We sell automation equipment to small and mid-sized factories. They ask for a six-axis collaborative robot arm for machine tending and light assembly beside their people.

1. Carry 5 kg out to 850 mm from the base axis.
2. Turn every axis at 180°/s, and at least one full turn either way, except where the arm would meet itself.
3. Return to a taught point within 0.05 mm.
4. Weigh no more than 23 kg with its cable, so that two people can mount it.
5. Fit our pedestals: four M8 threads on a 132 mm circle and two 8 mm pins 124 mm apart, on a line midway between the bolts. The foot, with its connector but without the cable's plug, stays inside a 190 mm circle about the base axis.
6. Take tools to ISO 9409-1-50-4-M6, and give them 24 V, 0.6 A and signals through an eight-pin M8 socket.
7. Run from our control box: 48 V DC, 12 A at most, and a serial bus, in one cable with an M12 L-coded end. No wires outside the arm.
8. Measure force and torque at the tool in all directions, to 50 N and 10 Nm.
9. If the supply fails, every joint must stop and hold its load. It must be possible to free a joint by hand without power. No single electronic fault may leave a joint driving.
10. IP54, indoors.
11. A customer's technician must be able to exchange a joint on site with hand tools.
12. We need 3,000 arms a year, in the middle of the price range.

We are a machining and assembly shop. Our assemblers work at benches with hand presses, and each joint must be tested before it goes into an arm. Tooling has to be shared between joints wherever possible.

# The design

**What the joints must carry**

The shoulder sets the scale. I place its axis 162.5 mm above the pedestal, with 425 mm to the elbow and 392.2 mm to wrist 1. The last wrist adds 99.7 mm, so with the tool pointing down its face can stand 917 mm out in the arm's plane. That leaves room to bend the arm at 850 mm.

With estimated link masses, the level arm asks 9.81 × (8.06 × 0.21 + 2.85 × 0.61 + 1.37 × 0.82 + 1.67 × 0.92 + 5 × 0.92) = 105 Nm at the shoulder. The elbow sees about 43 Nm. Wrist 1 sees about 8.5 Nm, with the load 141 mm from its axis. The base lifts nothing and only has to accelerate the arm.

Motors in the base with belts to the wrists would lighten the arm. But belts would have to pass joints that turn a full turn either way, and no joint could be tested alone. I put a complete servo unit in each joint: gear, motor, brake, encoders and board in one T-shaped housing, with the output at one end, a cap at the other and a port at the side for the next link.

One size for all six fails. A large unit weighs about 2.4 kg more than a small one, and three of them at the wrist add 2.4 × 9.81 × (0.82 + 0.82 + 0.92) = 60 Nm at the shoulder. A third size for the elbow would save some weight but need its own dies. So there are two sizes, three of each: 116 mm across for base, shoulder and elbow, and 76 mm for the wrists.

**Torque without backlash**

A planetary gear with 3 arcminutes of play would let the tool move 0.7 mm at 850 mm. I buy hollow strain wave gears of ratio 101:1, each with a crossed roller bearing that carries the link. At 180°/s, or 30 rpm, the motor runs at 3,030 rpm.

The large motor gives 1.4 Nm, so the joint gives 1.4 × 101 × 0.77 = 109 Nm, and I rate it at 108 Nm. The controller allows 150 Nm at peak, about 13 A. The gear bears 2.8 Nm at its input, or 283 Nm at the output. The small joints are rated at 14 Nm by their gear and limited to 28 Nm.

Each joint has absolute 19-bit encoders on motor and output. One step at the output is 360°/524,288, or 0.010 mm at 850 mm.

**Stopping without power**

A usual spring-applied disc brake makes its magnet lift the whole clamping force, here 140 N. Instead, a star wheel sits on the motor's hub between two dry linings. When power goes, a small spring pushes a pin between the spokes. The wheel stops and the hub slips in it until the joint stands. Once the motor has taken the load off the pin, the solenoid only works against its spring, 0.9 N, and holds on 1 W.

The slip torque is 2 × 0.3 × 140 N × 0.020 m = 1.7 Nm with the lowest friction and 2.5 Nm with the highest. The load asks 105/101 = 1.04 Nm, and the gear bears 2.8 Nm. In a stop the slipping brake can load a large joint with about 2.5 × 101 = 250 Nm, more than the motor's peak, and a small one with 35 Nm. With the cap off, the solenoid's rod stands 6 mm above the rear plate, where a finger can press it.

**Links and couplings**

The upper arm is a drawn 6061 tube of 85 mm with a 5 mm wall; the forearm is 74 mm with 3.5 mm. Stiffness decides, not strength: 250 Nm puts only about 11 MPa into the upper tube's plain section. A 60 mm tube with the same wall would bend three times as far. Turned collars are bonded into both ends, each clocked by a dowel in a keyway.

A ring of axial screws can't be reached between two closed units. At the large joints, two half clamps draw toothed rims together with two M4 screws from the side. At 250 Nm each of the 19 V-teeth takes about 250/0.044/19 = 300 N. One tall tooth allows a single position. The 12 mm clamp won't fit the 7.2 mm gap of a small joint, so those have a collar with eight radial M3 screws and a dowel. The forearm's elbow end has ten M4.

Rubber bands cover all ten couplings and seal them with lips on both edges. They roll aside by hand.

**How the pieces are made**

The large housing is needed 9,000 times a year, which pays for a die. A380 is cast with 1° of draft and 0.5 mm of stock, then turned on both axes, so that gear, bearing and stator share one centre line. The small housings follow the same way; wrist 2 has a neck 27 mm longer.

The elbow bend is A356, gravity cast over a sand core, because a steel core couldn't be drawn out of its curve. The foot is a 6061 forging. Caps are moulded in PC-ABS, and brake wheels and rear plates are stamped.

**Wires that twist**

Two power wires and a bus pair run from board to board through hollow shafts, ports and arm tubes. A tube that turns with the output runs inside each fast shaft and keeps them off it. In the large joints its bore is 13 mm, and a four-pin power plug of 9.6 × 9.6 mm measures 13.6 mm corner to corner. So this end of the lead carries three slim plugs that pass one after another.

A rubber grommet holds the wires at the output and a tie holds them at the rear plate. They twist between the two, with 3 mm of slack. Neither twist nor pull reaches a plug.

**Feeling the tool**

The tool flange hangs on a 7075 disc with three spokes, 8 mm wide and 9 mm thick. At 50 N of thrust a spoke sees only about 17 N × 4.4 mm / 108 mm³ = 0.7 MPa, or 10 microstrain. That is too little for foil gauges, so I use silicon ones, in pairs on both faces so that warming cancels.

**Building and repairing**

Each joint is built from both ends of its housing: stator, shaft and gear, output, then hub and brake, encoders, board and rear plate. Whether hand presses are enough for its press fits is still to be worked out. It is tested on the bench. The arm then goes together from the foot outward, with the caps last. To exchange a joint, the technician takes off the caps, rolls the bands aside, pulls the plugs, cuts the tie and opens the couplings.

**Against the brief**

1. Reach: met, 917 mm against 850 mm. Payload: not yet shown. With the load's centre at the tool face it takes 105 Nm of the rated 108 Nm, on estimated masses. The margin is thin; if the weighed links use it up, the large motor needs a longer stack. Lifting a full load at full stretch has only 45 Nm left for acceleration, and gear life under that duty is to be tested.
2. Range: met; the units turn 360° either way. The elbow folds only to about 165°, where the wrist nears the base joint; the brief allows this. Speed is to be tested: it needs an estimated 42 V of the bridge's 44.6 V, so a weak supply will slow the large joints. If the control box sags that far, their motors need a winding with fewer turns. There are no mechanical stops, so the wires rely on the controller's count of turns. The encoders repeat with each turn, so a joint moved without power can lose that count; a stop or a battery-backed counter must be added.
3. Return within 0.05 mm: to be tested.
4. Mass: 20.6 kg without the cable to the control box, to be confirmed on the scales. That cable isn't in the model, and may weigh 2.4 kg at most.
5. Pedestal: met. The connector reaches 83 mm from the axis, a 166 mm circle.
6. Tool face and socket: met. The 24 V supply isn't in the model yet; it must be added to the tool board and tested at 0.6 A.
7. Supply: met, with all wires inside, as long as the controller holds the arm to 570 W, about 12 A. Shoulder and elbow can't both lift their worst load at full speed, which would take (105 + 43) × 3.14/0.77 = 600 W before motor losses; whether they may slow down there is a question for the buyer.
8. Force and torque: to be tested. A hanging 5 kg load already uses 49 N of the range, and the flange's O-ring carries a little force past the sensor. The tool board must read about 100 N, to leave 50 N for contact. Contact forces on people have yet to be measured against ISO/TS 15066.
9. Power failure: holding is met on calculation. A joint can first drop up to 120°/101 = 1.2°, or 19 mm at 917 mm for the shoulder alone, and then slips to rest. Unless the buyer allows this drop, the wheel needs more spokes. The stopping distance from full speed is to be worked out and tested: at the lowest friction only 0.66 Nm is left to brake a falling arm, so the linings may need a narrower friction range. The large brake wheel's spokes reach an estimated 1,300 MPa of their 1,700 MPa yield; this needs an endurance test. Freeing by hand is met, but slow, as the cap's screws come out first, and someone must hold the arm, which falls once freed. A second processor on each board compares angles and currents, and can cut the bridge and drop the brake; fault tests remain.
10. IP54: to be tested.
11. Exchange on site: met for five joints with the arm in place. For the base joint the arm must leave its pedestal, because the lead is threaded through the open foot.
12. Volume: the tooling suits 3,000 a year. Price: not costed; quotes are needed first.

design.py (build123d, millimetres) builds the pieces and their assembly, and ends with product, the parts list, where each made piece names the folder of its shop programs. Its other words: bodies: what moves as one, the first standing still; joins: how the copies of a body hold; joints: a tree, each at 0 in the pose drawn; stops: copies that meet at the end of a range; couples: gears, screws, belts and cables; springs: their two ends; cables: drawn only; order: each copy with the way it comes from, and how far; show: about six seconds of the product at work; stands: false if it is held, hung or bolted down; mounted: what a wall, door or bench holds; yearly: how many are made in a year; spec: the ratings, loads, sizes and flows of such a product; drives: what moves each axis; tools: tool points with their payload. Part 1 of 3:

FILE: design.py
"""Six-axis collaborative arm: 5 kg payload, 850 mm reach, three large and three small servo joints."""
from collections import defaultdict
from functools import cache
from math import cos, dist, pi, radians, sin, sqrt, tan
from types import SimpleNamespace as Sizes

from build123d import *


# ---------------------------------------------------------------- axes and pose
SHOULDER_HEIGHT, UPPER_ARM, FOREARM = 162.5, 425, 392.2
SHOULDER_OFFSET, ELBOW_OFFSET = 137.8, 131.2
WRIST_1_OFFSET, WRIST_2_OFFSET, TOOL_OFFSET = 126.7, 99.7, 99.6
LONG_NECK = WRIST_1_OFFSET - WRIST_2_OFFSET
POSE = {"base": 0, "shoulder": 46, "elbow": -107, "wrist 1": 24, "wrist 2": -58, "wrist 3": 0}

# ---------------------------------------------------------------- the two joint sizes
# A joint's z runs from its output to its cap, its x toward the port; the origin is where the two meet.
LARGE = Sizes(
    name="Large", rated=108, peak=150, r=58, end=-61.4, gap=14, port=62.4, crotch=2.5, rim=38.5,
    top=66.5, top_tilt=7.5, far_edge=19, near_edge=5, cap_wall=2.5,
    post_r=50, posts={45: 20, 135: 10, 225: 10, 315: 20},  # angle: length of the post under the cap screw
    inner_r=55.2, web=-24, web_t=4, hub_r=22, deck=7, block_w=8, window=(14, -9, 37),  # housing
    gear_r=55, gear_len=34, ring_len=22, brim_t=3.3, race_r=44, pitch_r=31.8,  # size 25 strain wave gear
    spline_r=42.5, spline_w=10, cam_r=30.6, cam_len=12,
    bolt=4, bolt_angles=range(15, 360, 30), gear_bolt_r=51, gear_bolt_len=30, flange_bolts=12, flange_bolt_r=37.5, flange_bolt_len=22,
    stator_r=42.5, air_r=26, rotor_bore_r=20, stack=16, winding=5,  # frameless motor
    bearing="6805", journal_r=12.5, bearing_r=18.5, ball_r=14.5, bearing_w=7, seal_r=16, seal_w=4,
    shaft_bore_r=9, cam_seat_r=14, hub_seat_r=12, key=(3, 8, 1.8),  # key: width, length, depth in the shaft
    tube_r=8, tube_seat_r=7.5, tube_bore_r=6.5, tube_seat=7.5,
    tail=Sizes(name="F6702ZZ", bore_r=7.5, r=10.5, w=4, flange_r=11.5, flange_t=0.8),  # bearing at the cable tube's far end
    brake_angle=180, brake_r=48, wheel_r=22, spoke=(8, 2.6, 14), wheel_seat_r=17.5, hub_flat=16.3, clip=(16.5, 1.5),  # spoke: root, tip, fillet
    pin=Sizes(d=6, length=24, head_d=10),
    friction=Sizes(inner_r=17.7, outer_r=22.7, t=0.55, waves=3, room=1.1, free=3.2, newtons=140), washer_r=22.5,
    preload=Sizes(inner_r=15.5, outer_r=18.1, t=0.5, waves=4, room=1, free=2.1, newtons=150),
    pilot_r=15, shim_r=21, code_r=17.25, reader="iC-MU150", reader_r=13.5, set_angle=182, board_r=53, plate_r=19, way_r=9,
    plug="Mini-Fit", motor_plug="Mini-Fit 3", blade="Wide blade", blade_pitch=5.5,
    sockets={"port": (0, 32), "shaft": (90, 30), "motor": (270, 32), "brake": (153, 44)},
    wire=2.2, riser_r=50, motor_riser_r=52.5, notches={"port": (47.5, 11.8), "motor": (47.5, 11.8)},  # in the board: radius, width
    guard_r=46.7, guard_screws=(105, 285), tab_w=8, shelf=56,
)
SMALL = Sizes(
    name="Small", rated=14, peak=28, r=38, end=-48.5, gap=7.2, port=44, crotch=1.5, rim=25,
    top=57.5, top_tilt=5, far_edge=13, near_edge=11, cap_wall=2.2,
    post_r=31, posts={60: 20, 180: 15, 300: 20},
    inner_r=35.6, web=-21.5, web_t=3, hub_r=14.5, deck=-2, block_w=6, window=(13, -7, 30),
    gear_r=35, gear_len=23.5, ring_len=16.5, brim_t=2.4, race_r=26.5, pitch_r=17.9,  # size 14 strain wave gear
    spline_r=25, spline_w=6, cam_r=16.9, cam_len=9,
    # The gear is ordered with six holes, not the usual eight, whose blocks would run into those of the posts
    bolt=3, bolt_angles=range(0, 360, 60), gear_bolt_r=32, gear_bolt_len=22, flange_bolts=8, flange_bolt_r=22, flange_bolt_len=16,
    stator_r=25, air_r=15, rotor_bore_r=11, stack=8, winding=4,
    bearing="6802", journal_r=7.5, bearing_r=12, ball_r=9.05, bearing_w=5, seal_r=10.5, seal_w=3,
    shaft_bore_r=5, cam_seat_r=8.5, hub_seat_r=7, key=(2, 6, 1.2),
    tube_r=4.5, tube_seat_r=4.25, tube_bore_r=3.25, tube_seat=4.5,
    tail=Sizes(name="MF128ZZ", bore_r=4, r=6, w=3.5, flange_r=6.8, flange_t=0.8),
    brake_angle=150, brake_r=29.5, wheel_r=15, spoke=(6, 2.5, 8), wheel_seat_r=11, hub_flat=10.2, clip=(10.5, 1.2),
    pin=Sizes(d=4, length=14, head_d=8),
    friction=Sizes(inner_r=11.2, outer_r=14.2, t=0.25, waves=3, room=1.1, free=3.1, newtons=30), washer_r=15,
    preload=Sizes(inner_r=10, outer_r=11.6, t=0.4, waves=3, room=1, free=2, newtons=50),
    pilot_r=10, shim_r=14, code_r=14.5, reader="iC-MU", reader_r=11.25, set_angle=160, board_r=34.2, plate_r=12, way_r=6.5,
    plug="Micro-Fit", motor_plug="Micro-Fit 3", blade="Narrow blade", blade_pitch=4,
    sockets={"port": (0, 20), "shaft": (98, 21), "motor": (240, 20), "brake": (104, 29.5)},
    wire=1.4, riser_r=31.5, motor_riser_r=33, notches={"port": (25, 13), "motor": (29, 8.6)},
    guard_r=28.5, guard_screws=(90, 270), tab_w=5, shelf=42,
)
RIM_SLOPE, BEAD_OUT, BEAD_H, CAP_OUT, CAP_DRAFT, NOTCH_W, SEAT_T = 23, 1.6, 3.5, 0.3, 1.5, 7, 2
SEAT_CORNER, WELL_CORNER = 0.6, 2  # radii over and under a cap screw's seat, which leave a flat for the head and the post
CAP_LAP, GASKET_T, GASKET_SET, GASKET_W = 1.2, 2, 1.35, 3  # the bead laps the barrel and hides the foam gasket
DRAFT, STOCK = 1, 0.5  # die castings: degrees, and machining stock
DRILL_POINT = 118
LEAD, BARREL_EDGE = 0.4, 0.4  # lead-in chamfer, and the turned edge of each barrel beside its band
PRESS, BEARING_FIT, SLIP, BOND = 0.015, 0.005, 0.02, 0.05  # on the radius: press fit, k5 seat, pilot, glue line
SEAT_FIT, SPIGOT_PLAY, KEY_FIT, SEAL_FIT = 0.005, 0.05, 0.01, 0.15  # on each side: K7 bearing bore, e8 spigot, P9 keyway, rubber seat
PLUG_GRIP = 0.02
FLANGE_T, PILOT_H = 5, 2
WAVE_SET = 0.2  # wave springs are drawn this far into each seat, not at their free height
LINING_T, PRESSURE_T, WASHER_T, OUTPUT_RING_T, SET_SCREW = 1, 1, 0.5, 5, 6
WHEEL_T, BOARD_T, PLATE_T, RING_T, DISC_T = 1.5, 1.6, 1.5, 2.5, 1.2
READ_GAP = 1.3  # from the board to a code ring: 0.9 of reader and 0.4 of air
SHIM_T, CUP_GAP = 0.5, 0.5  # the motor ring's shim is chosen from 0.2 to 0.8, and its cup clears the hub's end with any of them
HUB_LIP, SEAL_LEAD = 1.5, 15  # the hub's stop on the shaft's end, and the degrees of the cone before the rear journal
SPOKES, WHEEL_LAND, WHEEL_RELIEF = 3, 8, 0.5  # the land is in degrees
GUARD = Sizes(wall=1.2, gap=1.5, edge=0.6, ear=5.8, ear_w=6, screw_out=3.6, screw=2, tap=5, shut_off=3)
TAB = Sizes(bend_r=1.5, relief=2, shelf=6.2, head=2.3, ear=1.5)  # on the rear plates, for the cable ties
TIE = Sizes(w=2.5, t=1, head=4.4, head_h=3.5)
WHEEL_RISE, LOWER_POST, MIDDLE_POST, POST_AF, POST_STUD = 7, 20, 10, 5.5, 6
PIN = Sizes(head_h=2.5, play=0.1, stroke=3, guide=3, wall=2)  # brake pins; the guide rises above the deck
SPRING = Sizes(outer=3.6, wire=0.25, coils=10, free=15.5, fitted=9, bore=4.1)
SOLENOID = Sizes(thick=8, wide=14, high=20, screws=9, rod=2.5, core=5, button=6, hole=3)
BUSH = Sizes(length=4, flange=1, wall=0.5)  # at the far end of a cable tube
GROMMET = Sizes(length=8, hole=0.9)  # its holes are a tenth smaller than the wires
FOREARM_WIRE, WIRE_PITCH = 1.6, 1.25  # the pitch of wires side by side is in diameters
CLEAR = {2: 2.4, 3: 3.4, 4: 4.5}  # clearance holes
PITCH = {2: 0.4, 3: 0.5, 4: 0.7, 6: 1}
# Plug systems: the socket's depth, width and height, and the mated height
PLUGS = {"Mini-Fit": (9.6, 9.6, 12.8, 19.6), "Micro-Fit": (7.4, 9.6, 9.9, 17),
         "Mini-Fit 3": (5.4, 13.8, 12.8, 19.6), "Micro-Fit 3": (4.4, 9.6, 9.9, 17),  # one row of three for the motors, where the supply has two rows of two
         "Flat Micro-Fit": (4.4, 15.6, 9.9, 17), "PH2": (4.5, 5.9, 6, 8), "PH8": (4.5, 17.9, 6, 8), "Gauge": (16.8, 3.2, 4.2, 5.7),
         "Wide blade": (8.5, 3.6, 8, 18), "Narrow blade": (4.6, 3, 7, 15), "PicoBlade": (4.3, 3.2, 4.2, 5.7)}  # these three pass the cable tubes

for j in (LARGE, SMALL):  # heights that follow from the stack
    j.band_end = j.end - j.gap
    j.out_face = j.web - j.gear_len
    j.floor = j.web + j.web_t
    j.seat_depth = j.bearing_w + j.seal_w + 0.5
    j.hub_top = j.web + j.seat_depth + 1.2
    j.pocket_floor = j.out_face - j.preload.room - j.seat_depth
    j.nose = j.pocket_floor - j.tube_seat
    j.stack_foot = j.deck - j.stack
    j.hub_foot = j.stack_foot - 1
    j.cam_top = j.out_face + 1 + j.cam_len
    j.wheel = j.deck + WHEEL_RISE
    j.pressure = j.wheel + WHEEL_T + LINING_T
    j.clip_foot = j.pressure + PRESSURE_T + j.friction.room + WASHER_T
    j.guard_roof = j.wheel + WHEEL_T + GUARD.gap
    j.board = j.deck + LOWER_POST
    j.motor_ring = j.board - READ_GAP - DISC_T - RING_T
    j.hub_end = j.motor_ring + RING_T - CUP_GAP
    j.shaft_top = j.hub_end - HUB_LIP
    j.output_ring = j.board + BOARD_T + READ_GAP
    j.plate = j.board + BOARD_T + MIDDLE_POST
    j.ring_seat_r = (j.tube_r + j.tail.bore_r) / 2
    j.tail_foot = j.plate + PLATE_T + j.tail.flange_t - j.tail.w
    j.tube_top = j.tail_foot + j.tail.w + 1
    j.pin_neck = j.wheel + (WHEEL_T - PIN.head_h) / 2
    j.spring_foot = j.pin_neck - j.pin.length - SPRING.fitted
    j.key_heights = (j.cam_top - j.cam_len / 2, j.shaft_top - 7)
    j.tab_root = j.plate_r + PLATE_T
    j.tie_r = j.tab_root - TAB.shelf + TAB.head + TIE.w / 2 + 0.2
    j.recess_r = j.flange_bolt_r + j.bolt / 2 + 1.75

# ---------------------------------------------------------------- couplings
BAND_T, SLIDER_T, BAND_PLAY, BAND_STRETCH = 1.5, 0.5, 0.3, 0.4
LIP = Sizes(high=1.3, squeeze=0.3, under=1, flat=0.3, root=0.45)  # on both edges of a band; under: how far inside the barrel's radius the fitted lip runs
UNDER_BAND = BAND_T + SLIDER_T
# Toothed clamp coupling of the large joints
RIM = Sizes(bore_r=LARGE.recess_r, neck_r=44, r=46.5, tip=2.5, length=LARGE.gap / 2)
TEETH = Sizes(count=20, flank=30, depth=1.5, reach=1.1, relief=0.2)
ODD = Sizes(w=6, high=3.5, lead=0.5, chamfer=2, slot_w=7, slot_depth=3.8)  # out of its slot, the tall tooth holds the rims too far apart for the clamp
CLAMP = Sizes(r=LARGE.r - UNDER_BAND, width=12, play=0.4, split=0.5, screw_r=50.8, seat=8, pocket=7.5)
# Collars with radial screws; sink is the step drill's body, which passes clear of the shoulder that the band seals on
WRIST = Sizes(r=SMALL.r, gap=SMALL.gap, length=9.2, spigot_r=33, bolt=3, bolt_len=8, bolts=8, sink=6.9, dowel_depth=6)
ELBOW = Sizes(r=47, gap=11, length=11, spigot_r=41, bolt=4, bolt_len=10, bolts=10, sink=9, dowel_depth=8)
DOWEL, DOWEL_LEN, DOWEL_SET, SLOT_DEPTH, SUNK = 3, 8, 3.8, 5.8, 0.2
# The arm tubes are bored for their collars, and a dowel in a blind keyway clocks each collar
LAP = Sizes(bored=0.3, dowel_at=4, proud=1.2, way_w=3.04, way_depth=1.9, way_len=6, corner=1)

# ---------------------------------------------------------------- foot, tubes, bend, tool flange
FOOT = Sizes(r=74.5, skirt=18, cone_top=80, blend=16, top=SHOULDER_HEIGHT + LARGE.band_end,
             pocket_floor=25, pocket_in=58.5, pocket_corner=8.5, pocket_angle=120,
             edge_break=0.3,  # on the pockets' lips and round the connector's spot face
             bolt_r=66, bolt_hole=8.5, bore_r=46, pin_r=62, pin_d=8, pin_depth=10, slot=2,  # four M8 on 132 and two 8 mm pins
             inlet_z=30, inlet_face=66, inlet_spot=24, inlet_thread=16, cover_r=47.5, cover_h=10, cover_seat=11)
UPPER = Sizes(r=42.5, wall=5, land=4, cone=18, blend=8, flare=22, lap=30, bore_r=34)  # wall, lap and bore
FORE = Sizes(r=37, wall=3.5, land=4, cone=15, blend=8, flare=19, lip_land=2, lip=5, lap=25, bore_r=30, wrist_bore_r=27)  # wall, lap and bores
BEND = Sizes(rise=ELBOW_OFFSET + LARGE.band_end, run=60, wall=4.5, end_wall=5)
UPPER_START = LARGE.port + LARGE.gap
FORE_START, FORE_END = BEND.run + ELBOW.gap, FOREARM - SMALL.port - SMALL.gap
# Tool face: ISO 9409-1-50-4-M6
FACE = Sizes(r=31.5, proud=6.5, thick=8, back=11, cone=(21, 17.5), recess_r=15.75, recess=6.2, bolt_r=25, bolt=6, pin=6, pin_depth=6.2)
TOOL = Sizes(r=37.5, edge=2, top=TOOL_OFFSET + SMALL.band_end, flat=34, flat_w=11, socket_z=30, socket_thread=8,
             socket_shank=4, bore_r=29.5, ledge=17.5, relief=1.5, throat_r=14, seal_z=14, seal_r=12.4, play=0.5)
# The spokes yield at about 150 Nm of tilt. Two dowels in the hub and two in the ring carry the torque, and fit one way only.
SENSOR = Sizes(thick=9, hub_r=13, ring_r=21.5, spoke=8, corner=3.2, hub_bolt_r=9, ring_bolt_r=25.5, pilot_r=4, post=5, gauge_r=14.5,
               bolt_len=14, tap=6, dowels=(60, 180), dowel_hole=3.02)
GAUGE = Sizes(long=3, wide=5, t=0.3, lead=1.2, lane_r=17.2, lane_w=1.8, riser_y=7, pitch=5)  # each spoke has a lead of four twisted wires
SILICON = Sizes(long=1.5, wide=0.3, t=0.05, apart=2.5, slant=45)  # the two gauges on a carrier
TOOL_BOARD = Sizes(r=29, flat=22, z=TOOL.ledge + SENSOR.thick + SENSOR.post, outlet_x=-16.5, inlet_r=24.5, inlet_angle=60, gauge_at=(-12, 13))
PEG = Sizes(hole=3, d=2.9, pitch=4.7, from_back=5.3)  # the two locating pegs of a Molex 43650 socket


# ================================================================ sketches and features that pieces share
def slope(degrees):
    return tan(radians(degrees))


def polar(r, degrees):
    return r * cos(radians(degrees)), r * sin(radians(degrees))


class Blend(float):
    """A corner's radius, in place of its chamfer."""


def chamfered(points):
    """A closed outline's corners; a third number on a corner is its chamfer, and a blend stays on its corner."""
    result = []
    for before, (r, z, *size), after in zip(points[-1:] + points, points, points[1:] + points[:1]):
        if not size or isinstance(size[0], Blend):
            result.append((r, z, *size))
            continue
        for other in (before, after):
            share = size[0] / dist((r, z), other[:2])
            result.append((r + (other[0] - r) * share, z + (other[1] - z) * share))
    return result


def half_section(points, plane=Plane.XY):
    """Radius and height about the plane's normal, for a revolve."""
    return rounded_outline(chamfered(points), Plane(plane.origin, plane.x_dir, -plane.y_dir))


def rounded_outline(points, plane=Plane.XY):
    """A closed outline; a third number on a corner is its radius."""
    with BuildSketch(plane) as sketch:
        with BuildLine():
            Polyline(*[p[:2] for p in points], close=True)
        make_face()
        for x, y, radius in (p for p in points if len(p) == 3):
            fillet(sketch.vertices().sort_by_distance((x, y, 0))[0], radius)
    return sketch.sketch


def turn(points, plane=Plane.XY, mode=Mode.ADD):
    revolve(half_section(points, plane), Axis(plane.origin, plane.z_dir), mode=mode)


def annulus(inner_r, outer_r, z0, z1):
    return [(inner_r, z0), (outer_r, z0), (outer_r, z1), (inner_r, z1)]


def oblong(x0, x1, width, radius=None):
    return [(x, y, radius) if radius else (x, y) for x, y in ((x0, -width / 2), (x1, -width / 2), (x1, width / 2), (x0, width / 2))]


def spun(angle, z=0):
    """A level plane whose x points along the angle."""
    return Plane((0, 0, z), (*polar(1, angle), 0), (0, 0, 1))


def facing_port(x):
    """A plane across the port, its x toward the cap."""
    return Plane((x, 0, 0), (0, 0, 1), (1, 0, 0))


def facing_down(z):
    return Plane((0, 0, z), (1, 0, 0), (0, 0, -1))


def drill(mouths, d, depth, sink=None):
    """Holes from each mouth (a plane that faces out of the work), countersunk at 90 degrees if sink is given."""
    mouth = [(d / 2, (d - sink) / 2), (sink / 2, 0), (sink / 2, 1), (0, 1)] if sink else [(d / 2, 0), (0, 0)]
    hole = revolve(half_section([(0, -depth), (d / 2, -depth), *mouth], spun(90)), Axis.Z, mode=Mode.PRIVATE)
    with Locations(*mouths):
        add(hole, mode=Mode.SUBTRACT)


def bolt_circle(r, angles, z, way=1):
    return [Plane((*polar(r, a), z), (*polar(1, a), 0), (0, 0, way)) for a in angles]


def radial(r, angles, z, plane=Plane.XY):
    return [Plane(plane.location * Plane((*polar(r, a), z), (0, 0, 1), (*polar(1, a), 0)).location) for a in angles]


def evenly(count, first=0):
    return [first + k * 360 / count for k in range(count)]


def rim_outline(face, way, relief=0):
    """A clamp rim from its neck to its face, which looks along way; its back slopes at 30 degrees."""
    back = RIM.tip + (RIM.r - RIM.neck_r) * slope(TEETH.flank)
    return [(RIM.neck_r, face - way * RIM.length), (RIM.neck_r, face - way * back), (RIM.r, face - way * RIM.tip), (RIM.r, face - way * relief)]


def tooth_half_width(height):
    return (TEETH.depth - height) / slope(TEETH.flank)


@cache
def tooth_ring(foot, tip):
    """V-teeth that point along z from the coupling's plane; the place on x is left for the odd one."""
    with BuildPart() as teeth:
        for angle in evenly(TEETH.count)[1:]:
            low, high = (tooth_half_width(h) for h in (foot, tip))
            crest = [(high, tip), (-high, tip)] if high else [(0, tip)]
            across = Plane((*polar(RIM.bore_r - 2, angle), 0), (*polar(1, angle + 90), 0), (*polar(1, angle), 0))
            extrude(rounded_outline([(-low, foot), (low, foot), *crest], across), RIM.r - RIM.bore_r + 3, dir=across.z_dir)
    return teeth.part


def add_teeth(plane):
    side = [(ODD.w / 2, -TEETH.relief), (ODD.w / 2, ODD.high - ODD.lead), (ODD.w / 2 - ODD.lead / slope(TEETH.flank), ODD.high)]
    with BuildPart(mode=Mode.PRIVATE) as teeth:
        add(tooth_ring(-TEETH.relief, TEETH.reach))
        extrude(rounded_outline([*side, *((-y, z) for y, z in side[::-1])], Plane.YZ), RIM.r + 1, dir=(1, 0, 0))
        turn([(RIM.bore_r, -1), (RIM.r, -1), (RIM.r, ODD.high, ODD.chamfer), (RIM.bore_r, ODD.high)], spun(180 / TEETH.count), mode=Mode.INTERSECT)
    add(plane * teeth.part)


def cut_hollows(plane):
    add(plane * tooth_ring(-TEETH.relief, TEETH.depth), mode=Mode.SUBTRACT)
    extrude(rounded_outline(oblong(RIM.bore_r - 2, RIM.r + 1, ODD.slot_w), plane), ODD.slot_depth, dir=plane.z_dir, mode=Mode.SUBTRACT)


def collar_screws(c, plane, r):
    """Where a collar's screws cross the radius r; the plane lies at the collar's root and faces its end."""
    return radial(r, evenly(c.bolts, 180 / c.bolts), c.gap / 2, plane)


def collar_dowel(c, plane, r):
    return radial(r, [0], c.length - DOWEL_SET, plane)


def countersink(c):
    """How far the cone's rim lies from the collar's axis, for ISO 10642 heads."""
    return c.r - UNDER_BAND - SUNK + (c.sink - 2.24 * c.bolt) / 2


def pierce_collar(c, plane):
    drill(collar_screws(c, plane, countersink(c)), CLEAR[c.bolt], 5, c.sink)
    slot = oblong(c.spigot_r - 1, c.r, DOWEL + 0.1)
    extrude(rounded_outline(slot, plane.offset(c.length)), SLOT_DEPTH, dir=-plane.z_dir, mode=Mode.SUBTRACT)


def pierce_spigot(c, plane):
    drill(collar_screws(c, plane, c.spigot_r), c.bolt, 9)
    drill(collar_dowel(c, plane, c.spigot_r), DOWEL - PRESS, c.dowel_depth)


# ================================================================ joint housing
def rim_plane(j, lift=CAP_LAP):
    """The barrel's sloping face, or another at lift above the cap's edge."""
    return Plane((0, 0, j.rim), (cos(radians(RIM_SLOPE)), 0, sin(radians(RIM_SLOPE))), (-sin(radians(RIM_SLOPE)), 0, cos(radians(RIM_SLOPE)))).offset(lift)


@cache
def housing_skin(name, neck=0, stock=0):
    """Barrel and port of one diameter, joined by a blend that is tight in the crotches and fades out at the sides."""
    j = LARGE if name == LARGE.name else SMALL
    rails = []
    for angle in evenly(72, 90):
        c, s = polar(1, angle)
        wrap = radians(88) * c * (0.72 + 0.28 * c * c)
        on_barrel = Vector(j.r * cos(wrap), j.r * sin(wrap), (j.r + j.crotch) * s * (1 + 0.27 * c * c))
        corner = Vector(j.r * (1 - c * sin(wrap)) / cos(wrap), j.r * c, j.r * s)
        rails.append((on_barrel, corner, Vector(j.r + j.crotch, j.r * c, j.r * s)))
    loops = [[a * (1 - t) ** 2 + b * 2 * t * (1 - t) + c * t * t for a, b, c in rails] for t in (0, 0.25, 0.5, 0.75, 1)]
    blend = Shell.make_loft([Wire([Edge.make_spline(loop, periodic=True, parameters=list(range(73)))]) for loop in loops]).face()
    mouth, root = blend.edges().filter_by(lambda e: e.is_closed).sort_by(SortBy.LENGTH)
    barrel = Solid.make_cylinder(j.r, 3 * j.r, spun(180, j.end - stock))
    side = barrel.faces().filter_by(GeomType.CYLINDER)[0].make_holes([Wire([root])])
    port = Solid.extrude(Face(Wire([mouth])), (j.port + neck + stock - j.r - j.crotch, 0, 0)).faces().sort_by(Axis.X)[1:]
    return Solid(Shell([side, blend, *port, *barrel.faces().filter_by(GeomType.PLANE)])).fix().split(rim_plane(j), Keep.BOTTOM)


def motor_core(j):
    """The room behind the web, round the stator's sleeve and the blocks for screws, posts, guard and brake pin"""
    high, lean = j.rim + CAP_LAP + j.r * slope(RIM_SLOPE), (j.deck - j.floor) * slope(DRAFT)
    sleeve_in, sleeve_out = j.stator_r - STOCK, j.stator_r + 3
    blocks = {a: (j.web + 3.5 * j.bolt, j.block_w) for a in j.bolt_angles} | {a: (j.deck, j.block_w) for a in (*j.posts, *j.guard_screws)}
    blocks[j.brake_angle] = (j.deck + PIN.guide, j.pin.d + 2 * PIN.wall)
    with BuildPart() as core:
        revolve(rounded_outline([(0, j.hub_top), (j.hub_r, j.hub_top, 1), (j.hub_r + lean, j.floor, 1), (sleeve_in - lean, j.floor, 1),
                                 (sleeve_in, j.deck), (sleeve_out, j.deck), (sleeve_out + lean, j.floor, 1),
                                 (j.inner_r - (high - j.floor) * slope(DRAFT), j.floor, 1), (j.inner_r, high), (0, high)], Plane.XZ), Axis.Z)
        for angle, (top, width) in blocks.items():
            spread = 2 * (top - j.web) * slope(DRAFT)
            loft([rounded_outline(oblong(j.stator_r + 1, j.r, width + spread), spun(angle, j.web)),
                  rounded_outline(oblong(j.stator_r + 1, j.r, width), spun(angle, top))], ruled=True, mode=Mode.SUBTRACT)
    return core.part


def port_face(j, neck=0):
    return j.port + neck + (RIM.length if j is LARGE else WRIST.length)


def port_core(j, neck=0):
    """The room in the port, down to the barrel's wall, with its ribs and a window that passes the next joint's plug"""
    face = port_face(j, neck) + STOCK
    lean, mouth_r = face * slope(DRAFT), RIM.bore_r if j is LARGE else WRIST.spigot_r - STOCK
    width, low, high = j.window
    with BuildPart() as core:
        turn([(0, 0), (mouth_r - lean, 0), (mouth_r, face), (0, face)], facing_port(0))
        if j is LARGE:
            turn([(RIM.r + STOCK + lean, 0), (j.r - 3.5 - lean, 0), (j.r - 3.5, face), (RIM.r + STOCK, face)], facing_port(0))
        Cylinder(j.r - 0.5, 3 * j.r, rotation=(0, 0, 180), mode=Mode.SUBTRACT)
        for angle in (50, 90, 130, 230, 270, 310):
            ribs = [Plane(facing_port(x).location * Rot(0, 0, angle)) for x in (10, j.r + 1.5)]
            loft([rounded_outline(oblong(11, j.r, 4), ribs[0]), rounded_outline(oblong(13, j.r, 2.2), ribs[1])], ruled=True, mode=Mode.SUBTRACT)
        loft([rounded_outline(oblong(low, high, width, 4), facing_port(j.riser_r)),
              rounded_outline(oblong(low - 0.3, high + 0.3, width + 0.6, 4.3), facing_port(j.r))], ruled=True)
    return core.part


def gear_bore(j):
    """Seats for the gear, the rear shaft bearing and its seal, from the output end inward"""
    mouth = [(j.gear_r + LEAD, j.end), (j.gear_r, j.end + LEAD)]
    if j is SMALL:  # room for the collar of the next housing
        room = j.r - UNDER_BAND + 0.4
        mouth = [(room, j.end), (room, j.end + 2.5), (j.gear_r, j.end + 2.5, LEAD)]
    return [*mouth, (j.gear_r, j.web), (j.bearing_r - SEAT_FIT, j.web, LEAD), (j.bearing_r - SEAT_FIT, j.web + j.bearing_w), (j.seal_r, j.web + j.bearing_w, LEAD),
            (j.seal_r, j.web + j.seat_depth), (j.journal_r + 1, j.web + j.seat_depth), (j.journal_r + 1, j.hub_top + 1)]


def stator_bore(j):
    return [(j.stator_r + BOND + LEAD, j.deck), (j.stator_r + BOND, j.deck - LEAD), (j.stator_r + BOND, j.stack_foot)]


def pin_holes(j):
    """Mouth, and depth by diameter, of the brake pin's guide and of the spring's pocket under it"""
    top = j.deck + PIN.guide
    floors = {j.pin.d + PIN.play: j.pin_neck - j.pin.length - PIN.stroke - 1, SPRING.bore: j.spring_foot}
    return bolt_circle(j.brake_r, [j.brake_angle], top), {d: top - z for d, z in floors.items()}


def guard_holes(j, z):
    return bolt_circle(j.guard_r + GUARD.screw_out, j.guard_screws, z)


def collar_outline(c, root):
    return [(c.r - UNDER_BAND, root), (c.r - UNDER_BAND, root + c.length, LEAD), (c.spigot_r, root + c.length, LEAD), (c.spigot_r, root)]


def make_housing(j, neck=0):
    with BuildPart() as housing:
        add(housing_skin(j.name, neck))
        if j is LARGE:
            turn([(0, j.port), *rim_outline(port_face(j), 1), (0, port_face(j))], facing_port(0))
        else:
            turn(collar_outline(WRIST, j.port + neck), facing_port(0))
        add(motor_core(j), mode=Mode.SUBTRACT)
        add(port_core(j, neck), mode=Mode.SUBTRACT)
        turn([(0, j.end), *gear_bore(j), (0, j.hub_top + 1)], mode=Mode.SUBTRACT)
        turn([(0, j.deck), *stator_bore(j), (0, j.stack_foot)], mode=Mode.SUBTRACT)
        drill(bolt_circle(j.gear_bolt_r, j.bolt_angles, j.web, -1), j.bolt, j.gear_bolt_len - j.ring_len + 1.2)
        drill(bolt_circle(j.post_r, j.posts, j.deck), 3, POST_STUD + 1)  # the posts' seats are spot-faced from the gear end's datum
        drill(guard_holes(j, j.deck), GUARD.screw, GUARD.tap)
        mouth, depths = pin_holes(j)
        for d, depth in depths.items():
            turn([(0, 0), (d / 2, 0), (d / 2, -depth), (0, -depth - (d > SPRING.bore) * d / 2 / slope(DRILL_POINT / 2))], mouth[0], Mode.SUBTRACT)
        turn([(j.r - BARREL_EDGE - 1, j.end - 1), (j.r + 0.1, j.end - 1), (j.r + 0.1, j.end + BARREL_EDGE + 0.1)], spun(180), Mode.SUBTRACT)
        if j is LARGE:
            cut_hollows(Plane((port_face(j), 0, 0), (0, 0, 1), (-1, 0, 0)))
        else:
            pierce_collar(WRIST, facing_port(j.port + neck))
    return housing.part


# ================================================================ cap and gasket
def oval(far, near):
    """The section through two points (x, z) that is a circle seen along z."""
    (x0, z0), (x1, z1) = far, near
    with BuildSketch(Plane(((x0 + x1) / 2, 0, (z0 + z1) / 2), (x1 - x0, 0, z1 - z0), (z0 - z1, 0, x1 - x0))) as sketch:
        Ellipse(dist(far, near) / 2, (x1 - x0) / 2)
    return sketch.sketch


def cap_foot(j, x):
    return j.rim + x * slope(RIM_SLOPE)


def rim_oval(j, r, lift):
    return oval((-r, cap_foot(j, -r) + lift), (r, cap_foot(j, r) + lift))


def cap_dome(j, wall=0):
    """A drafted skirt, and an edge that is wide on the far side and tight over the port."""
    def edge_point(side, share):
        edge = j.near_edge if side > 0 else j.far_edge
        z = j.top + side * (j.r - edge) * slope(j.top_tilt) - edge
        x = j.r + CAP_OUT - edge - (z - cap_foot(j, side * j.r) + 2) * slope(CAP_DRAFT)
        out, up = polar(edge - wall, 3 + share * (84 + side * j.top_tilt))
        return side * (x + out), z + up

    rows = [oval(edge_point(-1, k / 6), edge_point(1, k / 6)) for k in range(7)]
    with BuildPart() as dome:
        loft([rim_oval(j, j.r + CAP_OUT - wall, -2), rows[0]], ruled=True)
        loft(rows)
    return dome.part


def post_top(j, angle):
    return j.plate + PLATE_T + j.posts[angle]


def cut_notches(j, wall, lift, corner):
    """Notches for the cap screws, open to the side."""
    for angle in j.posts:
        rows = []
        for rise in (0, 20):
            half = NOTCH_W / 2 + wall + rise * slope(2)
            with BuildSketch(spun(angle, post_top(j, angle) + lift + rise), mode=Mode.PRIVATE) as row:
                with Locations((j.post_r + 10, 0)):
                    SlotCenterToCenter(20, 2 * half)
            rows.append(row.sketch)
        with BuildPart(mode=Mode.PRIVATE) as notch:
            loft(rows, ruled=True)
            fillet(notch.edges().group_by(Axis.Z)[0], corner)
        add(notch.part, mode=Mode.SUBTRACT)


def cap_outside(j):
    with BuildPart() as cap:
        add(cap_dome(j))
        loft([rim_oval(j, j.r + BEAD_OUT, -1), rim_oval(j, j.r + BEAD_OUT - 0.15, BEAD_H), rim_oval(j, j.r - 1, BEAD_H + 2)], ruled=True)
        if j is SMALL:  # swellings over the solenoid and the far post
            for angle, r, top in ((j.brake_angle, 20, 35), (180, 5, 42)):
                with Locations((*polar(j.r + 0.75 - r, angle), 5)):
                    Cone(r, r - (top - 5) * slope(DRAFT), top - 5, rotation=(0, 0, angle + 180), align=(Align.CENTER, Align.CENTER, Align.MIN))
        split(bisect_by=rim_plane(j, 0))
        cut_notches(j, 0, SEAT_T, SEAT_CORNER)
        for angle in j.posts:
            drill(bolt_circle(j.post_r, [angle], post_top(j, angle) + SEAT_T), CLEAR[3], SEAT_T)
    return cap.part


def cap_room(j):
    with BuildPart() as room:
        add(cap_dome(j, j.cap_wall))
        dome = room.part
        cut_notches(j, SEAT_T, 0, WELL_CORNER)
        roots = new_edges(dome, combined=room.part).filter_by(lambda edge: dome.shell().distance_to(edge @ 0.5) < 0.01)
        fillet(roots, j.cap_wall / 2)  # the screw wells blend into roof and skirt
        # The rebate seats the gasket, and leads a knock on the cap into the barrel
        loft([rim_oval(j, j.r + CAP_OUT + 0.1, -3), rim_oval(j, j.r + CAP_OUT, (CAP_LAP + GASKET_SET) / cos(radians(RIM_SLOPE)))], ruled=True)
    return room.part


def make_cap(j):
    with BuildPart() as cap:
        add(cap_outside(j))
        add(cap_room(j), mode=Mode.SUBTRACT)
    return cap.part


def gasket_ovals(j):
    return [(r / cos(radians(RIM_SLOPE)), r) for r in (j.r, j.r - GASKET_W)]


def make_gasket(j):
    outer, inner = gasket_ovals(j)
    with BuildPart() as gasket:
        with BuildSketch():
            Ellipse(*outer)
            Ellipse(*inner, mode=Mode.SUBTRACT)
        extrude(amount=GASKET_T)
    return gasket.part


# ================================================================ inside the joints
def flange_outside(j):
    """From the coupling's face to the lip that centres on the circular spline."""
    lip = j.out_face + PILOT_H
    if j is LARGE:
        return [*rim_outline(j.end - RIM.length, -1, TEETH.relief)[::-1], (j.spline_r + 3, j.end), (j.spline_r + 3, lip, LEAD)]
    stop = j.band_end + WRIST.length
    return [(WRIST.spigot_r - SPIGOT_PLAY, j.band_end + 0.4, LEAD), (WRIST.spigot_r - SPIGOT_PLAY, stop), (j.gear_r - 0.4, stop), (j.gear_r - 0.4, lip, LEAD)]


def flange_bore(j):
    """Seats for the circular spline, the front bearing and its spring, the seal and the cable tube."""
    step = j.out_face - j.bearing_w - j.preload.room
    return [(j.spline_r, j.out_face + PILOT_H, LEAD), (j.spline_r, j.out_face), (j.bearing_r + SLIP, j.out_face, LEAD), (j.bearing_r + SLIP, step),
            (j.seal_r, step, LEAD), (j.seal_r, j.pocket_floor), (j.tube_seat_r, j.pocket_floor, 0.15), (j.tube_seat_r, j.nose)]


def flange_hub(j):
    return [(j.tube_seat_r + 3, j.nose, LEAD), (j.tube_seat_r + 3, j.pocket_floor - 2), (j.hub_r, j.pocket_floor - 2, LEAD)]


def flange_collar(j):
    return Plane.XY.offset(j.band_end)


def make_output_flange(j):
    seat = j.out_face - FLANGE_T
    with BuildPart() as flange:
        turn([*flange_outside(j), *flange_bore(j), *flange_hub(j), (j.hub_r, seat), (j.recess_r, seat), (j.recess_r, flange_outside(j)[0][1])])
        drill(bolt_circle(j.flange_bolt_r, evenly(j.flange_bolts), seat, -1), CLEAR[j.bolt], FLANGE_T)
        if j is LARGE:
            add_teeth(facing_down(j.end - RIM.length))
        else:
            pierce_spigot(WRIST, flange_collar(j))
    return flange.part


def cable_tube_outside(j):
    """The end that is pressed into the flange, the code ring's seat and the tail bearing's."""
    ring, tail, step = j.ring_seat_r - SLIP, j.tail.bore_r + BEARING_FIT, j.output_ring - 0.5
    return [(j.tube_seat_r + PRESS, j.nose, 0.3), (j.tube_seat_r + PRESS, j.pocket_floor), (j.tube_r, j.pocket_floor),
            (j.tube_r, step), (ring, step), (ring, j.tail_foot - 1), (tail, j.tail_foot - 0.5), (tail, j.tube_top, 0.2)]


def tube_flat(j):
    """The flat under the code ring's set screw."""
    return radial(j.tail.bore_r, [0], j.output_ring + OUTPUT_RING_T / 2)[0]


def make_cable_tube(j):
    with BuildPart() as tube:
        turn([*cable_tube_outside(j), (j.tube_bore_r, j.tube_top, 0.3), (j.tube_bore_r, j.nose, 0.3)], spun(180))
        with BuildSketch(tube_flat(j)):
            Rectangle(OUTPUT_RING_T - 1, 2 * j.tube_r)
        extrude(amount=1, mode=Mode.SUBTRACT)
    return tube.part


def shaft_outside(j):
    """Front journal, the wave generator's seat and collar, rear journal, the cone that leads its bearing and seal on, the rotor hub's seat."""
    journal, collar, seat = j.journal_r + BEARING_FIT, j.cam_seat_r + 1.2, j.hub_seat_r - SLIP
    return [(journal, j.pocket_floor + 0.4, LEAD), (journal, j.out_face), (j.cam_seat_r + PRESS, j.out_face, 0.3), (j.cam_seat_r + PRESS, j.cam_top),
            (collar, j.cam_top), (collar, j.cam_top + 3), (j.cam_seat_r, j.cam_top + 3), (j.cam_seat_r, j.web), (journal, j.web),
            (journal, j.hub_foot - (journal - seat) / slope(SEAL_LEAD)), (seat, j.hub_foot), (seat, j.shaft_top, LEAD)]


def key_seats(j):
    """The floors of the two keyways, DIN 6885."""
    return [radial(r - j.key[2], [0], z)[0] for r, z in zip((j.cam_seat_r, j.hub_seat_r), j.key_heights)]


def make_motor_shaft(j):
    with BuildPart() as shaft:
        turn([*shaft_outside(j), (j.shaft_bore_r, j.shaft_top), (j.shaft_bore_r, j.pocket_floor + 0.4)])
        with BuildSketch(*key_seats(j)):
            SlotOverall(j.key[1], j.key[0] - 2 * KEY_FIT)
        extrude(amount=j.key[0], mode=Mode.SUBTRACT)
    return shaft.part


def keyway_top(j, bore_r):
    return bore_r + j.key[0] - j.key[2] + 0.2


def cut_keyway(j, bore_r):
    extrude(rounded_outline(oblong(0, keyway_top(j, bore_r), j.key[0])), 100, both=True, mode=Mode.SUBTRACT)


def hub_outside(j):
    """The rotor's seat, the collar under the brake's lining, the wheel's seat, and the shoulder and pilot for the encoder's shim and ring."""
    rotor, collar, wheel, shoulder = j.rotor_bore_r - SLIP, j.air_r - 1, j.wheel_seat_r - 0.1, j.motor_ring - SHIM_T
    return [(rotor, j.hub_foot, LEAD), (rotor, j.deck + 1), (collar, j.deck + 1), (collar, j.wheel - LINING_T), (wheel, j.wheel - LINING_T),
            (wheel, shoulder, 0.3), (j.pilot_r - SLIP, shoulder), (j.pilot_r - SLIP, j.hub_end, 0.3)]


def hub_bore(j):
    """From the lead-in to the lip that stops on the shaft's end."""
    lip = j.shaft_bore_r + 0.5
    return [(j.hub_seat_r, j.hub_foot, LEAD), (j.hub_seat_r, j.shaft_top), (lip, j.shaft_top), (lip, j.hub_end)]


def hub_flats(j):
    """Where the two flats for the pressure plate end, above the wheel."""
    return Plane.XY.offset(j.pressure - LINING_T / 2)


def make_rotor_hub(j):
    with BuildPart() as hub:
        turn([*hub_outside(j), *hub_bore(j)[::-1]])
        with BuildSketch(hub_flats(j)):
            Circle(j.air_r)
            Rectangle(3 * j.air_r, 2 * j.hub_flat, mode=Mode.SUBTRACT)
        extrude(amount=j.hub_end - j.wheel, mode=Mode.SUBTRACT)
        turn(annulus(j.clip[0], j.air_r, j.clip_foot - 0.1, j.clip_foot + j.clip[1]), mode=Mode.SUBTRACT)  # DIN 471 groove
        cut_keyway(j, j.hub_seat_r)
    return hub.part


def star(arms, corners):
    """Arms (angle, length, width, tip radius), each followed by an inner corner (angle, distance, radius)."""
    points = []
    for (angle, length, width, tip), corner in zip(arms, corners):
        points += [(*tuple(Vector(length, side * width / 2).rotate(Axis.Z, angle))[:2], tip) for side in (-1, 1)]
        points.append((*polar(corner[1], corner[0]), corner[2]))
    return points


def wheel_outline(j):
    """A slim ring with tapered spokes, which spring when they strike the pin."""
    (root, tip, blend), reach = j.spoke, j.brake_r - j.pin.head_d / 4
    start = sqrt(j.wheel_r ** 2 - root ** 2 / 4) - 0.5
    with BuildSketch() as outline:
        Circle(j.wheel_r)
        with PolarLocations(0, SPOKES):
            Polygon((start, -root / 2), (reach, -tip / 2), (reach, tip / 2), (start, root / 2), align=None)
        fillet(outline.vertices().filter_by(lambda v: Vector(v).length < j.wheel_r + 1), blend)
        fillet(outline.vertices().filter_by(lambda v: Vector(v).length > reach), 1)
    return outline.sketch


def wheel_bore(j):
    """It runs on a land under each spoke; between them the ring is free to bend, and has no notch."""
    with BuildSketch() as bore:
        with BuildLine():
            for angle in evenly(SPOKES):
                start, end, following = (polar(j.wheel_seat_r, angle + a) for a in (-WHEEL_LAND / 2, WHEEL_LAND / 2, 360 / SPOKES - WHEEL_LAND / 2))
                ThreePointArc(start, polar(j.wheel_seat_r, angle), end)
                ThreePointArc(end, polar(j.wheel_seat_r + WHEEL_RELIEF, angle + 180 / SPOKES), following)
        make_face()
    return bore.sketch


def make_brake_wheel(j):
    with BuildPart() as wheel:
        extrude(wheel_outline(j), WHEEL_T)
        extrude(wheel_bore(j), WHEEL_T, mode=Mode.SUBTRACT)
    return wheel.part


def pressure_bore(j):
    with BuildSketch() as bore:
        Circle(j.wheel_seat_r)
        Rectangle(2 * j.washer_r, 2 * (j.hub_flat + 0.1), mode=Mode.INTERSECT)
    return bore.sketch


def make_pressure_plate(j):
    """It slides on the hub's flats, so that the upper lining too slips against a face that turns with the motor."""
    with BuildPart() as plate:
        Cylinder(j.washer_r, PRESSURE_T, align=(Align.CENTER, Align.CENTER, Align.MIN))
        extrude(pressure_bore(j), PRESSURE_T, mode=Mode.SUBTRACT)
    return plate.part


def guard_cup(j, wall):
    r, top = j.guard_r + wall, j.guard_roof + wall
    return [(0, j.deck), (r + (top - j.deck) * slope(DRAFT), j.deck), (r, top, Blend(GUARD.edge + wall)), (0, top)]


def guard_outside(j):
    """An upturned cup with two ears, notched for the posts and for the pin under its solenoid."""
    notches = {angle: (j.post_r - 4, 8) for angle in j.posts} | {j.brake_angle: (j.brake_r - j.pin.head_d / 2 - 1, SOLENOID.wide + 1)}
    high = j.guard_roof + GUARD.wall + 1 - j.deck
    with BuildPart() as guard:
        turn(guard_cup(j, GUARD.wall), spun(j.brake_angle))
        for angle in j.guard_screws:
            extrude(rounded_outline(oblong(j.guard_r - 2, j.guard_r + GUARD.ear, GUARD.ear_w, 1.5), spun(angle, j.deck)), GUARD.wall, dir=(0, 0, 1))
        drill(guard_holes(j, j.deck + GUARD.wall), CLEAR[GUARD.screw], GUARD.wall)
        for angle, (r, width) in notches.items():
            leans = {j.deck: 0, j.deck + high: high * slope(GUARD.shut_off)}
            loft([rounded_outline(oblong(r - lean, j.r, width + 2 * lean, 1), spun(angle, z)) for z, lean in leans.items()], ruled=True, mode=Mode.SUBTRACT)
    return guard.part


def guard_room(j):
    """Room for the wheel and the hub, and an arch that holds the motor's leads down under the spokes."""
    half, high = (WIRE_PITCH + 1) * j.wire, j.wire + 1.2
    arch = [(-half - 0.3, 0), (half + 0.3, 0), (half, high, 1), (-half, high, 1)]
    angle = j.sockets["motor"][0]
    across = Plane((0, 0, j.deck), (*polar(1, angle + 90), 0), (*polar(1, angle), 0))
    with BuildPart() as room:
        turn(guard_cup(j, 0), spun(j.brake_angle))
        turn(annulus(0, j.washer_r + GUARD.gap, j.deck, j.guard_roof + GUARD.wall))
        extrude(rounded_outline(arch, across), j.r, dir=across.z_dir)
    return room.part


def make_brake_guard(j):
    """It keeps the wires off the spokes."""
    with BuildPart() as guard:
        add(guard_outside(j))
        add(guard_room(j), mode=Mode.SUBTRACT)
    return guard.part


def pin_outline(p):
    return [(0, -p.length), (p.d / 2, -p.length, 0.2), (p.d / 2, 0), (p.head_d / 2, 0, 0.3), (p.head_d / 2, PIN.head_h, 0.3), (0, PIN.head_h)]


def make_brake_pin(j):
    with BuildPart() as pin:
        turn(pin_outline(j.pin))
    return pin.part


def plate_outline(j):
    """An arm to each post and a wider one for the solenoid."""
    arms = sorted([*((a, j.post_r + 3.3, 8, 3) for a in j.posts), (j.brake_angle, j.brake_r + 4, SOLENOID.wide + 2, 3)])
    following = [arm[0] for arm in arms[1:]] + [arms[0][0] + 360]
    points = star(arms, [((arm[0] + b) / 2, j.plate_r + (10 if b - arm[0] < 60 else 0), 4) for arm, b in zip(arms, following)])
    for k, (arm, b) in enumerate(zip(arms, following)):
        if b - arm[0] <= 30:  # two close arms become one
            points[3 * k + 1:3 * k + 4] = [(*polar(j.post_r + 3.5, (arm[0] + b) / 2), 3)]
    return points


def plate_holes(j):
    screws = [(tuple(Vector(j.brake_r, side * SOLENOID.screws / 2).rotate(Axis.Z, j.brake_angle))[:2], CLEAR[2]) for side in (-1, 1)]
    return [((0, 0), 2 * (j.tail.r + BOND)), *((polar(j.post_r, a), 3.2) for a in j.posts), *screws, (polar(j.brake_r, j.brake_angle), SOLENOID.hole)]


def plate_face(j, tab_end):
    """The outline with the tie tab lying flat as far as tab_end, between two reliefs."""
    along = spun(j.sockets["shaft"][0])
    with BuildSketch() as face:
        add(rounded_outline(plate_outline(j)))
        add(rounded_outline(oblong(0, tab_end, j.tab_w), along))
        for side in (-1, 1):
            with Locations(along.location * Pos(j.plate_r + 10, side * (j.tab_w + TAB.relief) / 2)):
                SlotCenterToCenter(20, TAB.relief, mode=Mode.SUBTRACT)
    return face.sketch


def tab_head(j, start, z=0):
    """The ears that keep the tie on the tab."""
    return rounded_outline(oblong(start, start + TAB.head, j.tab_w + 2 * TAB.ear, 0.8), spun(j.sockets["shaft"][0], z))


def make_rear_plate(j):
    """A tab is bent up and back toward the axis; the lead that leaves the cable tube is tied down on it."""
    angle, end, inner, outer = j.sockets["shaft"][0], j.tab_root - TAB.shelf, TAB.bend_r, TAB.bend_r + PLATE_T
    side = [(j.plate_r, j.plate), (j.tab_root + outer, j.plate, outer), (j.tab_root + outer, j.shelf, outer), (end, j.shelf),
            (end, j.shelf - PLATE_T), (j.tab_root + inner, j.shelf - PLATE_T, inner), (j.tab_root + inner, j.plate + PLATE_T, inner), (j.plate_r, j.plate + PLATE_T)]
    with BuildPart() as plate:
        extrude(plate_face(j, j.tab_root), PLATE_T, dir=(0, 0, 1))
        extrude(rounded_outline(side, Plane((0, 0, -j.plate), (*polar(1, angle), 0), (*polar(1, angle - 90), 0))), j.tab_w / 2, both=True)
        extrude(tab_head(j, end, j.shelf - j.plate), PLATE_T, dir=(0, 0, -1))
        for at, d in plate_holes(j):
            with Locations(at):
                Hole(d / 2)
    return plate.part


def make_drive_board(j):
    """The supply plug comes in through the port's window and up through its notch, with the board in place."""
    notches = [(j.sockets[use][0], r, width) for use, (r, width) in j.notches.items()]
    notches.append((j.brake_angle, j.brake_r - SOLENOID.thick / 2 - 0.7, SOLENOID.wide + 1.4))
    with BuildPart() as board:
        turn(annulus(j.way_r, j.board_r, 0, BOARD_T))  # the bore passes a plug
        for angle, r, width in notches:
            extrude(rounded_outline(oblong(r, j.r + 5, width, 1), spun(angle)), BOARD_T, dir=(0, 0, 1), mode=Mode.SUBTRACT)
        drill(bolt_circle(j.post_r, j.posts, BOARD_T), 3.2, BOARD_T)
    return board.part


# ================================================================ couplings
def clamp_groove():
    """The V that draws two rims together, from one side of the clamp to the other."""
    lip, root = RIM.neck_r + CLAMP.play, RIM.r + CLAMP.play
    half = [(lip, CLAMP.width / 2), *((r, RIM.tip + (RIM.r - r) * slope(TEETH.flank)) for r in (lip, root))]
    return [*half, *((r, -z) for r, z in half[::-1])]


def clamp_mouth(side, y, way):
    return Plane((side * CLAMP.screw_r, y, 0), (1, 0, 0), (0, way, 0))


def make_half_clamp():
    crown = CLAMP.r - CLAMP.width / 2 * slope(DRAFT)
    with BuildPart() as clamp:
        turn([*clamp_groove(), (crown, -CLAMP.width / 2), (CLAMP.r, 0), (crown, CLAMP.width / 2)], spun(-90))
        split(bisect_by=Plane((0, CLAMP.split, 0), z_dir=(0, 1, 0)))
        add(clamp_pocket(), mode=Mode.SUBTRACT)
        drill([clamp_mouth(1, CLAMP.split, -1)], CLEAR[4], CLAMP.seat)
        drill([clamp_mouth(-1, CLAMP.split, -1)], 4, 9)
    return clamp.part

def clamp_pocket():
    """Room for the screw's head and the key, open to the outside."""
    with BuildPart() as pocket:
        halves = {y: CLAMP.pocket / 2 + (y - CLAMP.seat) * slope(2) for y in (CLAMP.seat, 40)}
        loft([rounded_outline([(-h, -h, h - 1), (h + 2, -h), (h + 2, h), (-h, h, h - 1)], clamp_mouth(1, y, 1)) for y, h in halves.items()], ruled=True)
    return pocket.part


def make_ring(inner_r, outer_r, height, edge=None):
    with BuildPart() as ring:
        turn([(*p, edge) if edge else p for p in annulus(inner_r, outer_r, 0, height)])
    return ring.part


def band_outline(c):
    """As moulded. Stretched over the sliding ring, which it grips, its greased lips move out to the middle of the faces that they seal on."""
    lip = c.r - LIP.under - BAND_STRETCH
    edge = [(c.r - BAND_T - BAND_STRETCH, LIP.high - LIP.squeeze), *((lip + side * LIP.flat / 2, -LIP.squeeze) for side in (-1, 1)), (lip + LIP.root, BAND_PLAY), (c.r, BAND_PLAY)]
    return [*edge, *((r, c.gap - z) for r, z in edge[::-1])]


def make_band(c):
    with BuildPart() as band:
        turn(band_outline(c))
    return band.part


# ================================================================ foot, tubes and bend
def foot_outside():
    return [(FOOT.r, 0, 0.8), (FOOT.r, FOOT.skirt, Blend(FOOT.blend)), (LARGE.r, FOOT.cone_top, Blend(FOOT.blend)), (LARGE.r, FOOT.top, LEAD)]


def foot_bore():
    return [(FOOT.cover_r, 0, 1), (FOOT.cover_r, FOOT.cover_seat), (FOOT.bore_r, FOOT.cover_seat),
            (FOOT.bore_r, FOOT.cone_top - 8), (RIM.bore_r, FOOT.cone_top), (RIM.bore_r, FOOT.top + RIM.length)]


def foot_pocket(length=30):
    """A V with a round corner, open to the outside."""
    apex = FOOT.pocket_in + FOOT.pocket_corner * (1 - 1 / sin(radians(FOOT.pocket_angle / 2)))
    x, y = polar(length, FOOT.pocket_angle / 2)
    return [(apex + x, y), (apex, 0, FOOT.pocket_corner), (apex + x, -y)]


INLET = radial(FOOT.inlet_face, [90], FOOT.inlet_z)[0]


def make_foot():
    face = FOOT.top + RIM.length
    with BuildPart() as foot:
        turn([*foot_outside(), *rim_outline(face, 1), *foot_bore()[::-1]])
        for angle in evenly(4, 45):
            extrude(rounded_outline(foot_pocket(50), spun(angle, FOOT.pocket_floor)), FOOT.top, dir=(0, 0, 1), mode=Mode.SUBTRACT)
        drill(bolt_circle(FOOT.bolt_r, evenly(4, 45), FOOT.pocket_floor), FOOT.bolt_hole, FOOT.pocket_floor)
        drill(bolt_circle(FOOT.pin_r, [180], 0, -1), FOOT.pin_d, FOOT.pin_depth)
        with BuildSketch():
            with Locations((FOOT.pin_r, 0)):
                SlotCenterToCenter(FOOT.slot, FOOT.pin_d)
        extrude(amount=FOOT.pin_depth, mode=Mode.SUBTRACT)
        drill([INLET.offset(10)], FOOT.inlet_spot, 10)
        drill([INLET], FOOT.inlet_thread, 22)
        cut_hollows(Plane((0, 0, face), (-1, 0, 0), (0, 0, -1)))
    return foot.part


def lap_bore_r(t):
    return t.r - t.wall + LAP.bored


def lap_dowel(t, shoulder, angle=0):
    """Where the dowel leaves a collar's bonded land."""
    return radial(lap_bore_r(t), [angle], shoulder + LAP.dowel_at)


UPPER_DOWEL, ELBOW_DOWEL, WRIST_DOWEL = lap_dowel(UPPER, UPPER.flare), lap_dowel(FORE, FORE.flare), lap_dowel(FORE, FORE.lip, 180)


def upper_collar_outside():
    """From the band's edge over the flare to the spigot that is bonded in the tube."""
    lap_r = lap_bore_r(UPPER) - BOND
    return [(LARGE.r, 0, LEAD), (LARGE.r, UPPER.land), (UPPER.r, UPPER.cone, Blend(UPPER.blend)), (UPPER.r, UPPER.flare), (lap_r, UPPER.flare), (lap_r, UPPER.flare + UPPER.lap, 0.8)]


def upper_collar_bore():
    return [(RIM.bore_r, TEETH.relief - RIM.length), (RIM.bore_r, UPPER.land + 3), (UPPER.bore_r, UPPER.cone - 3), (UPPER.bore_r, UPPER.flare + UPPER.lap)]


def make_upper_collar():
    with BuildPart() as collar:
        turn([*rim_outline(-RIM.length, -1, TEETH.relief)[::-1], *upper_collar_outside(), *upper_collar_bore()[::-1]])
        add_teeth(facing_down(-RIM.length))
        drill(UPPER_DOWEL, DOWEL - PRESS, DOWEL_LEN)
    return collar.part


def elbow_collar_outside():
    lap_r, spigot = lap_bore_r(FORE) - BOND, ELBOW.spigot_r - SPIGOT_PLAY
    return [(spigot, 0.4 - ELBOW.gap, LEAD), (spigot, 0), (ELBOW.r, 0, LEAD), (ELBOW.r, FORE.land), (FORE.r, FORE.cone, Blend(FORE.blend)), (FORE.r, FORE.flare),
            (lap_r, FORE.flare), (lap_r, FORE.flare + FORE.lap, 0.8)]


def elbow_collar_bore():
    return [(ELBOW.spigot_r - 7, 0.4 - ELBOW.gap, LEAD), (ELBOW.spigot_r - 7, FORE.land + 3), (FORE.bore_r, FORE.cone - 3), (FORE.bore_r, FORE.flare + FORE.lap)]


def make_elbow_collar():
    with BuildPart() as collar:
        turn([*elbow_collar_outside(), *elbow_collar_bore()[::-1]])
        pierce_spigot(ELBOW, Plane.XY.offset(-ELBOW.gap))
        drill(ELBOW_DOWEL, DOWEL - PRESS, DOWEL_LEN)
    return collar.part


def wrist_collar_outside():
    """From the spigot that enters wrist 1 to the land that is bonded in the tube."""
    lap_r, spigot = lap_bore_r(FORE) - BOND, WRIST.spigot_r - SPIGOT_PLAY
    return [(spigot, 0.4 - WRIST.gap, LEAD), (spigot, 0), (WRIST.r, 0, 0.3),
            (WRIST.r, FORE.lip_land), (FORE.r, FORE.lip), (lap_r, FORE.lip), (lap_r, FORE.lip + FORE.lap, 0.8)]


def wrist_collar_bore():
    return [(FORE.bore_r, FORE.lip + FORE.lap, LEAD), (FORE.bore_r, FORE.lip + 2), (FORE.wrist_bore_r, FORE.lip - 2), (FORE.wrist_bore_r, 0.4 - WRIST.gap)]


def make_wrist_collar():
    with BuildPart() as collar:
        turn([*wrist_collar_outside(), *wrist_collar_bore()])
        turn(annulus(WRIST.spigot_r - SPIGOT_PLAY, WRIST.r - UNDER_BAND + 0.4, 0, WRIST.length - WRIST.gap), mode=Mode.SUBTRACT)  # the port's collar stops in it
        pierce_spigot(WRIST, Plane.XY.offset(-WRIST.gap))
        drill(WRIST_DOWEL, DOWEL - PRESS, DOWEL_LEN)
    return collar.part


UPPER.length = UPPER_ARM - 2 * (UPPER_START + UPPER.flare)
FORE.length = FORE_END - FORE.lip - FORE_START - FORE.flare


def tube_lap(t):
    """The bored seat, from the tube's end inward."""
    return [(lap_bore_r(t), 0, 0.5), (lap_bore_r(t), t.lap + 1), (t.r - t.wall, t.lap + 1.5)]


def make_tube(t):
    keyway = oblong(t.r - t.wall - 2, lap_bore_r(t) + LAP.way_depth, LAP.way_w, LAP.corner)
    with BuildPart() as tube:
        turn([*tube_lap(t)[::-1], (t.r, 0), (t.r, t.length), *((r, t.length - z, *edge) for r, z, *edge in tube_lap(t))], spun(180))
        for z in (0, t.length - LAP.way_len):
            extrude(rounded_outline(keyway, Plane.XY.offset(z)), LAP.way_len, dir=(0, 0, 1), mode=Mode.SUBTRACT)
    return tube.part


def bend_body(wall=0):
    """A quarter turn that narrows from the elbow joint to the forearm."""
    with BuildPart() as body:
        for k in range(7):
            c, s = polar(1, 15 * k)
            sweep_r = BEND.run * c * c + BEND.rise * s * s
            with BuildSketch(Plane((BEND.run - sweep_r * c, 0, BEND.rise - sweep_r * s), (c, 1, s), (s, 0, -c))):
                Circle(LARGE.r + (ELBOW.r - LARGE.r) * s ** 1.5 - wall)
        loft()
    return body.part


def bend_room(stock=1.5):
    """What the sand core leaves: a wall at each end carries the coupling"""
    with BuildPart() as room:
        add(bend_body(BEND.wall))
        split(bisect_by=Plane.XY.offset(BEND.rise - BEND.end_wall), keep=Keep.BOTTOM)
        split(bisect_by=facing_port(BEND.run - BEND.end_wall), keep=Keep.BOTTOM)
        turn(annulus(0, RIM.bore_r - stock, BEND.rise - BEND.end_wall - 1, BEND.rise + 30))
        turn(annulus(0, ELBOW.spigot_r - stock, BEND.run - BEND.end_wall - 1, BEND.run + 35), facing_port(0))
    return room.part


def make_elbow_bend():
    face = BEND.rise + RIM.length
    with BuildPart() as bend:
        add(bend_body())
        chamfer(bend.faces().filter_by(GeomType.PLANE).edges(), BARREL_EDGE)
        turn([(0, BEND.rise), *rim_outline(face, 1), (0, face)])
        turn(collar_outline(ELBOW, BEND.run), facing_port(0))
        add(bend_room(), mode=Mode.SUBTRACT)
        turn(annulus(0, RIM.bore_r, BEND.rise - BEND.end_wall - 1, face), mode=Mode.SUBTRACT)
        cut_hollows(facing_down(face))
        pierce_collar(ELBOW, facing_port(BEND.run))
    return bend.part


# ================================================================ tool flange with force-torque sensor
TOOL_SOCKET = radial(TOOL.flat, [180], TOOL.socket_z)[0]
SENSOR.top = TOOL.ledge + SENSOR.thick
TOOL_INLET = Plane((*polar(TOOL_BOARD.inlet_r, TOOL_BOARD.inlet_angle), TOOL_BOARD.z + BOARD_T + PLUGS["Flat Micro-Fit"][0] / 2),
                   (0, 0, 1), (*polar(-1, TOOL_BOARD.inlet_angle), 0))  # the socket lies on the board, its mouth toward the axis
PEG_ROOTS = [Plane((-PLUGS["Flat Micro-Fit"][0] / 2, side * PEG.pitch / 2, PEG.from_back), z_dir=(1, 0, 0)).location for side in (-1, 1)]


def tool_housing_bore():
    """From the collar down to the throat; the ledge is relieved under the sensor's spokes"""
    relief = TOOL.ledge - TOOL.relief
    return [(TOOL.bore_r, TOOL.top, LEAD), (TOOL.bore_r, TOOL.ledge), (SENSOR.ring_r, TOOL.ledge), (SENSOR.ring_r, relief), (TOOL.throat_r, relief)]
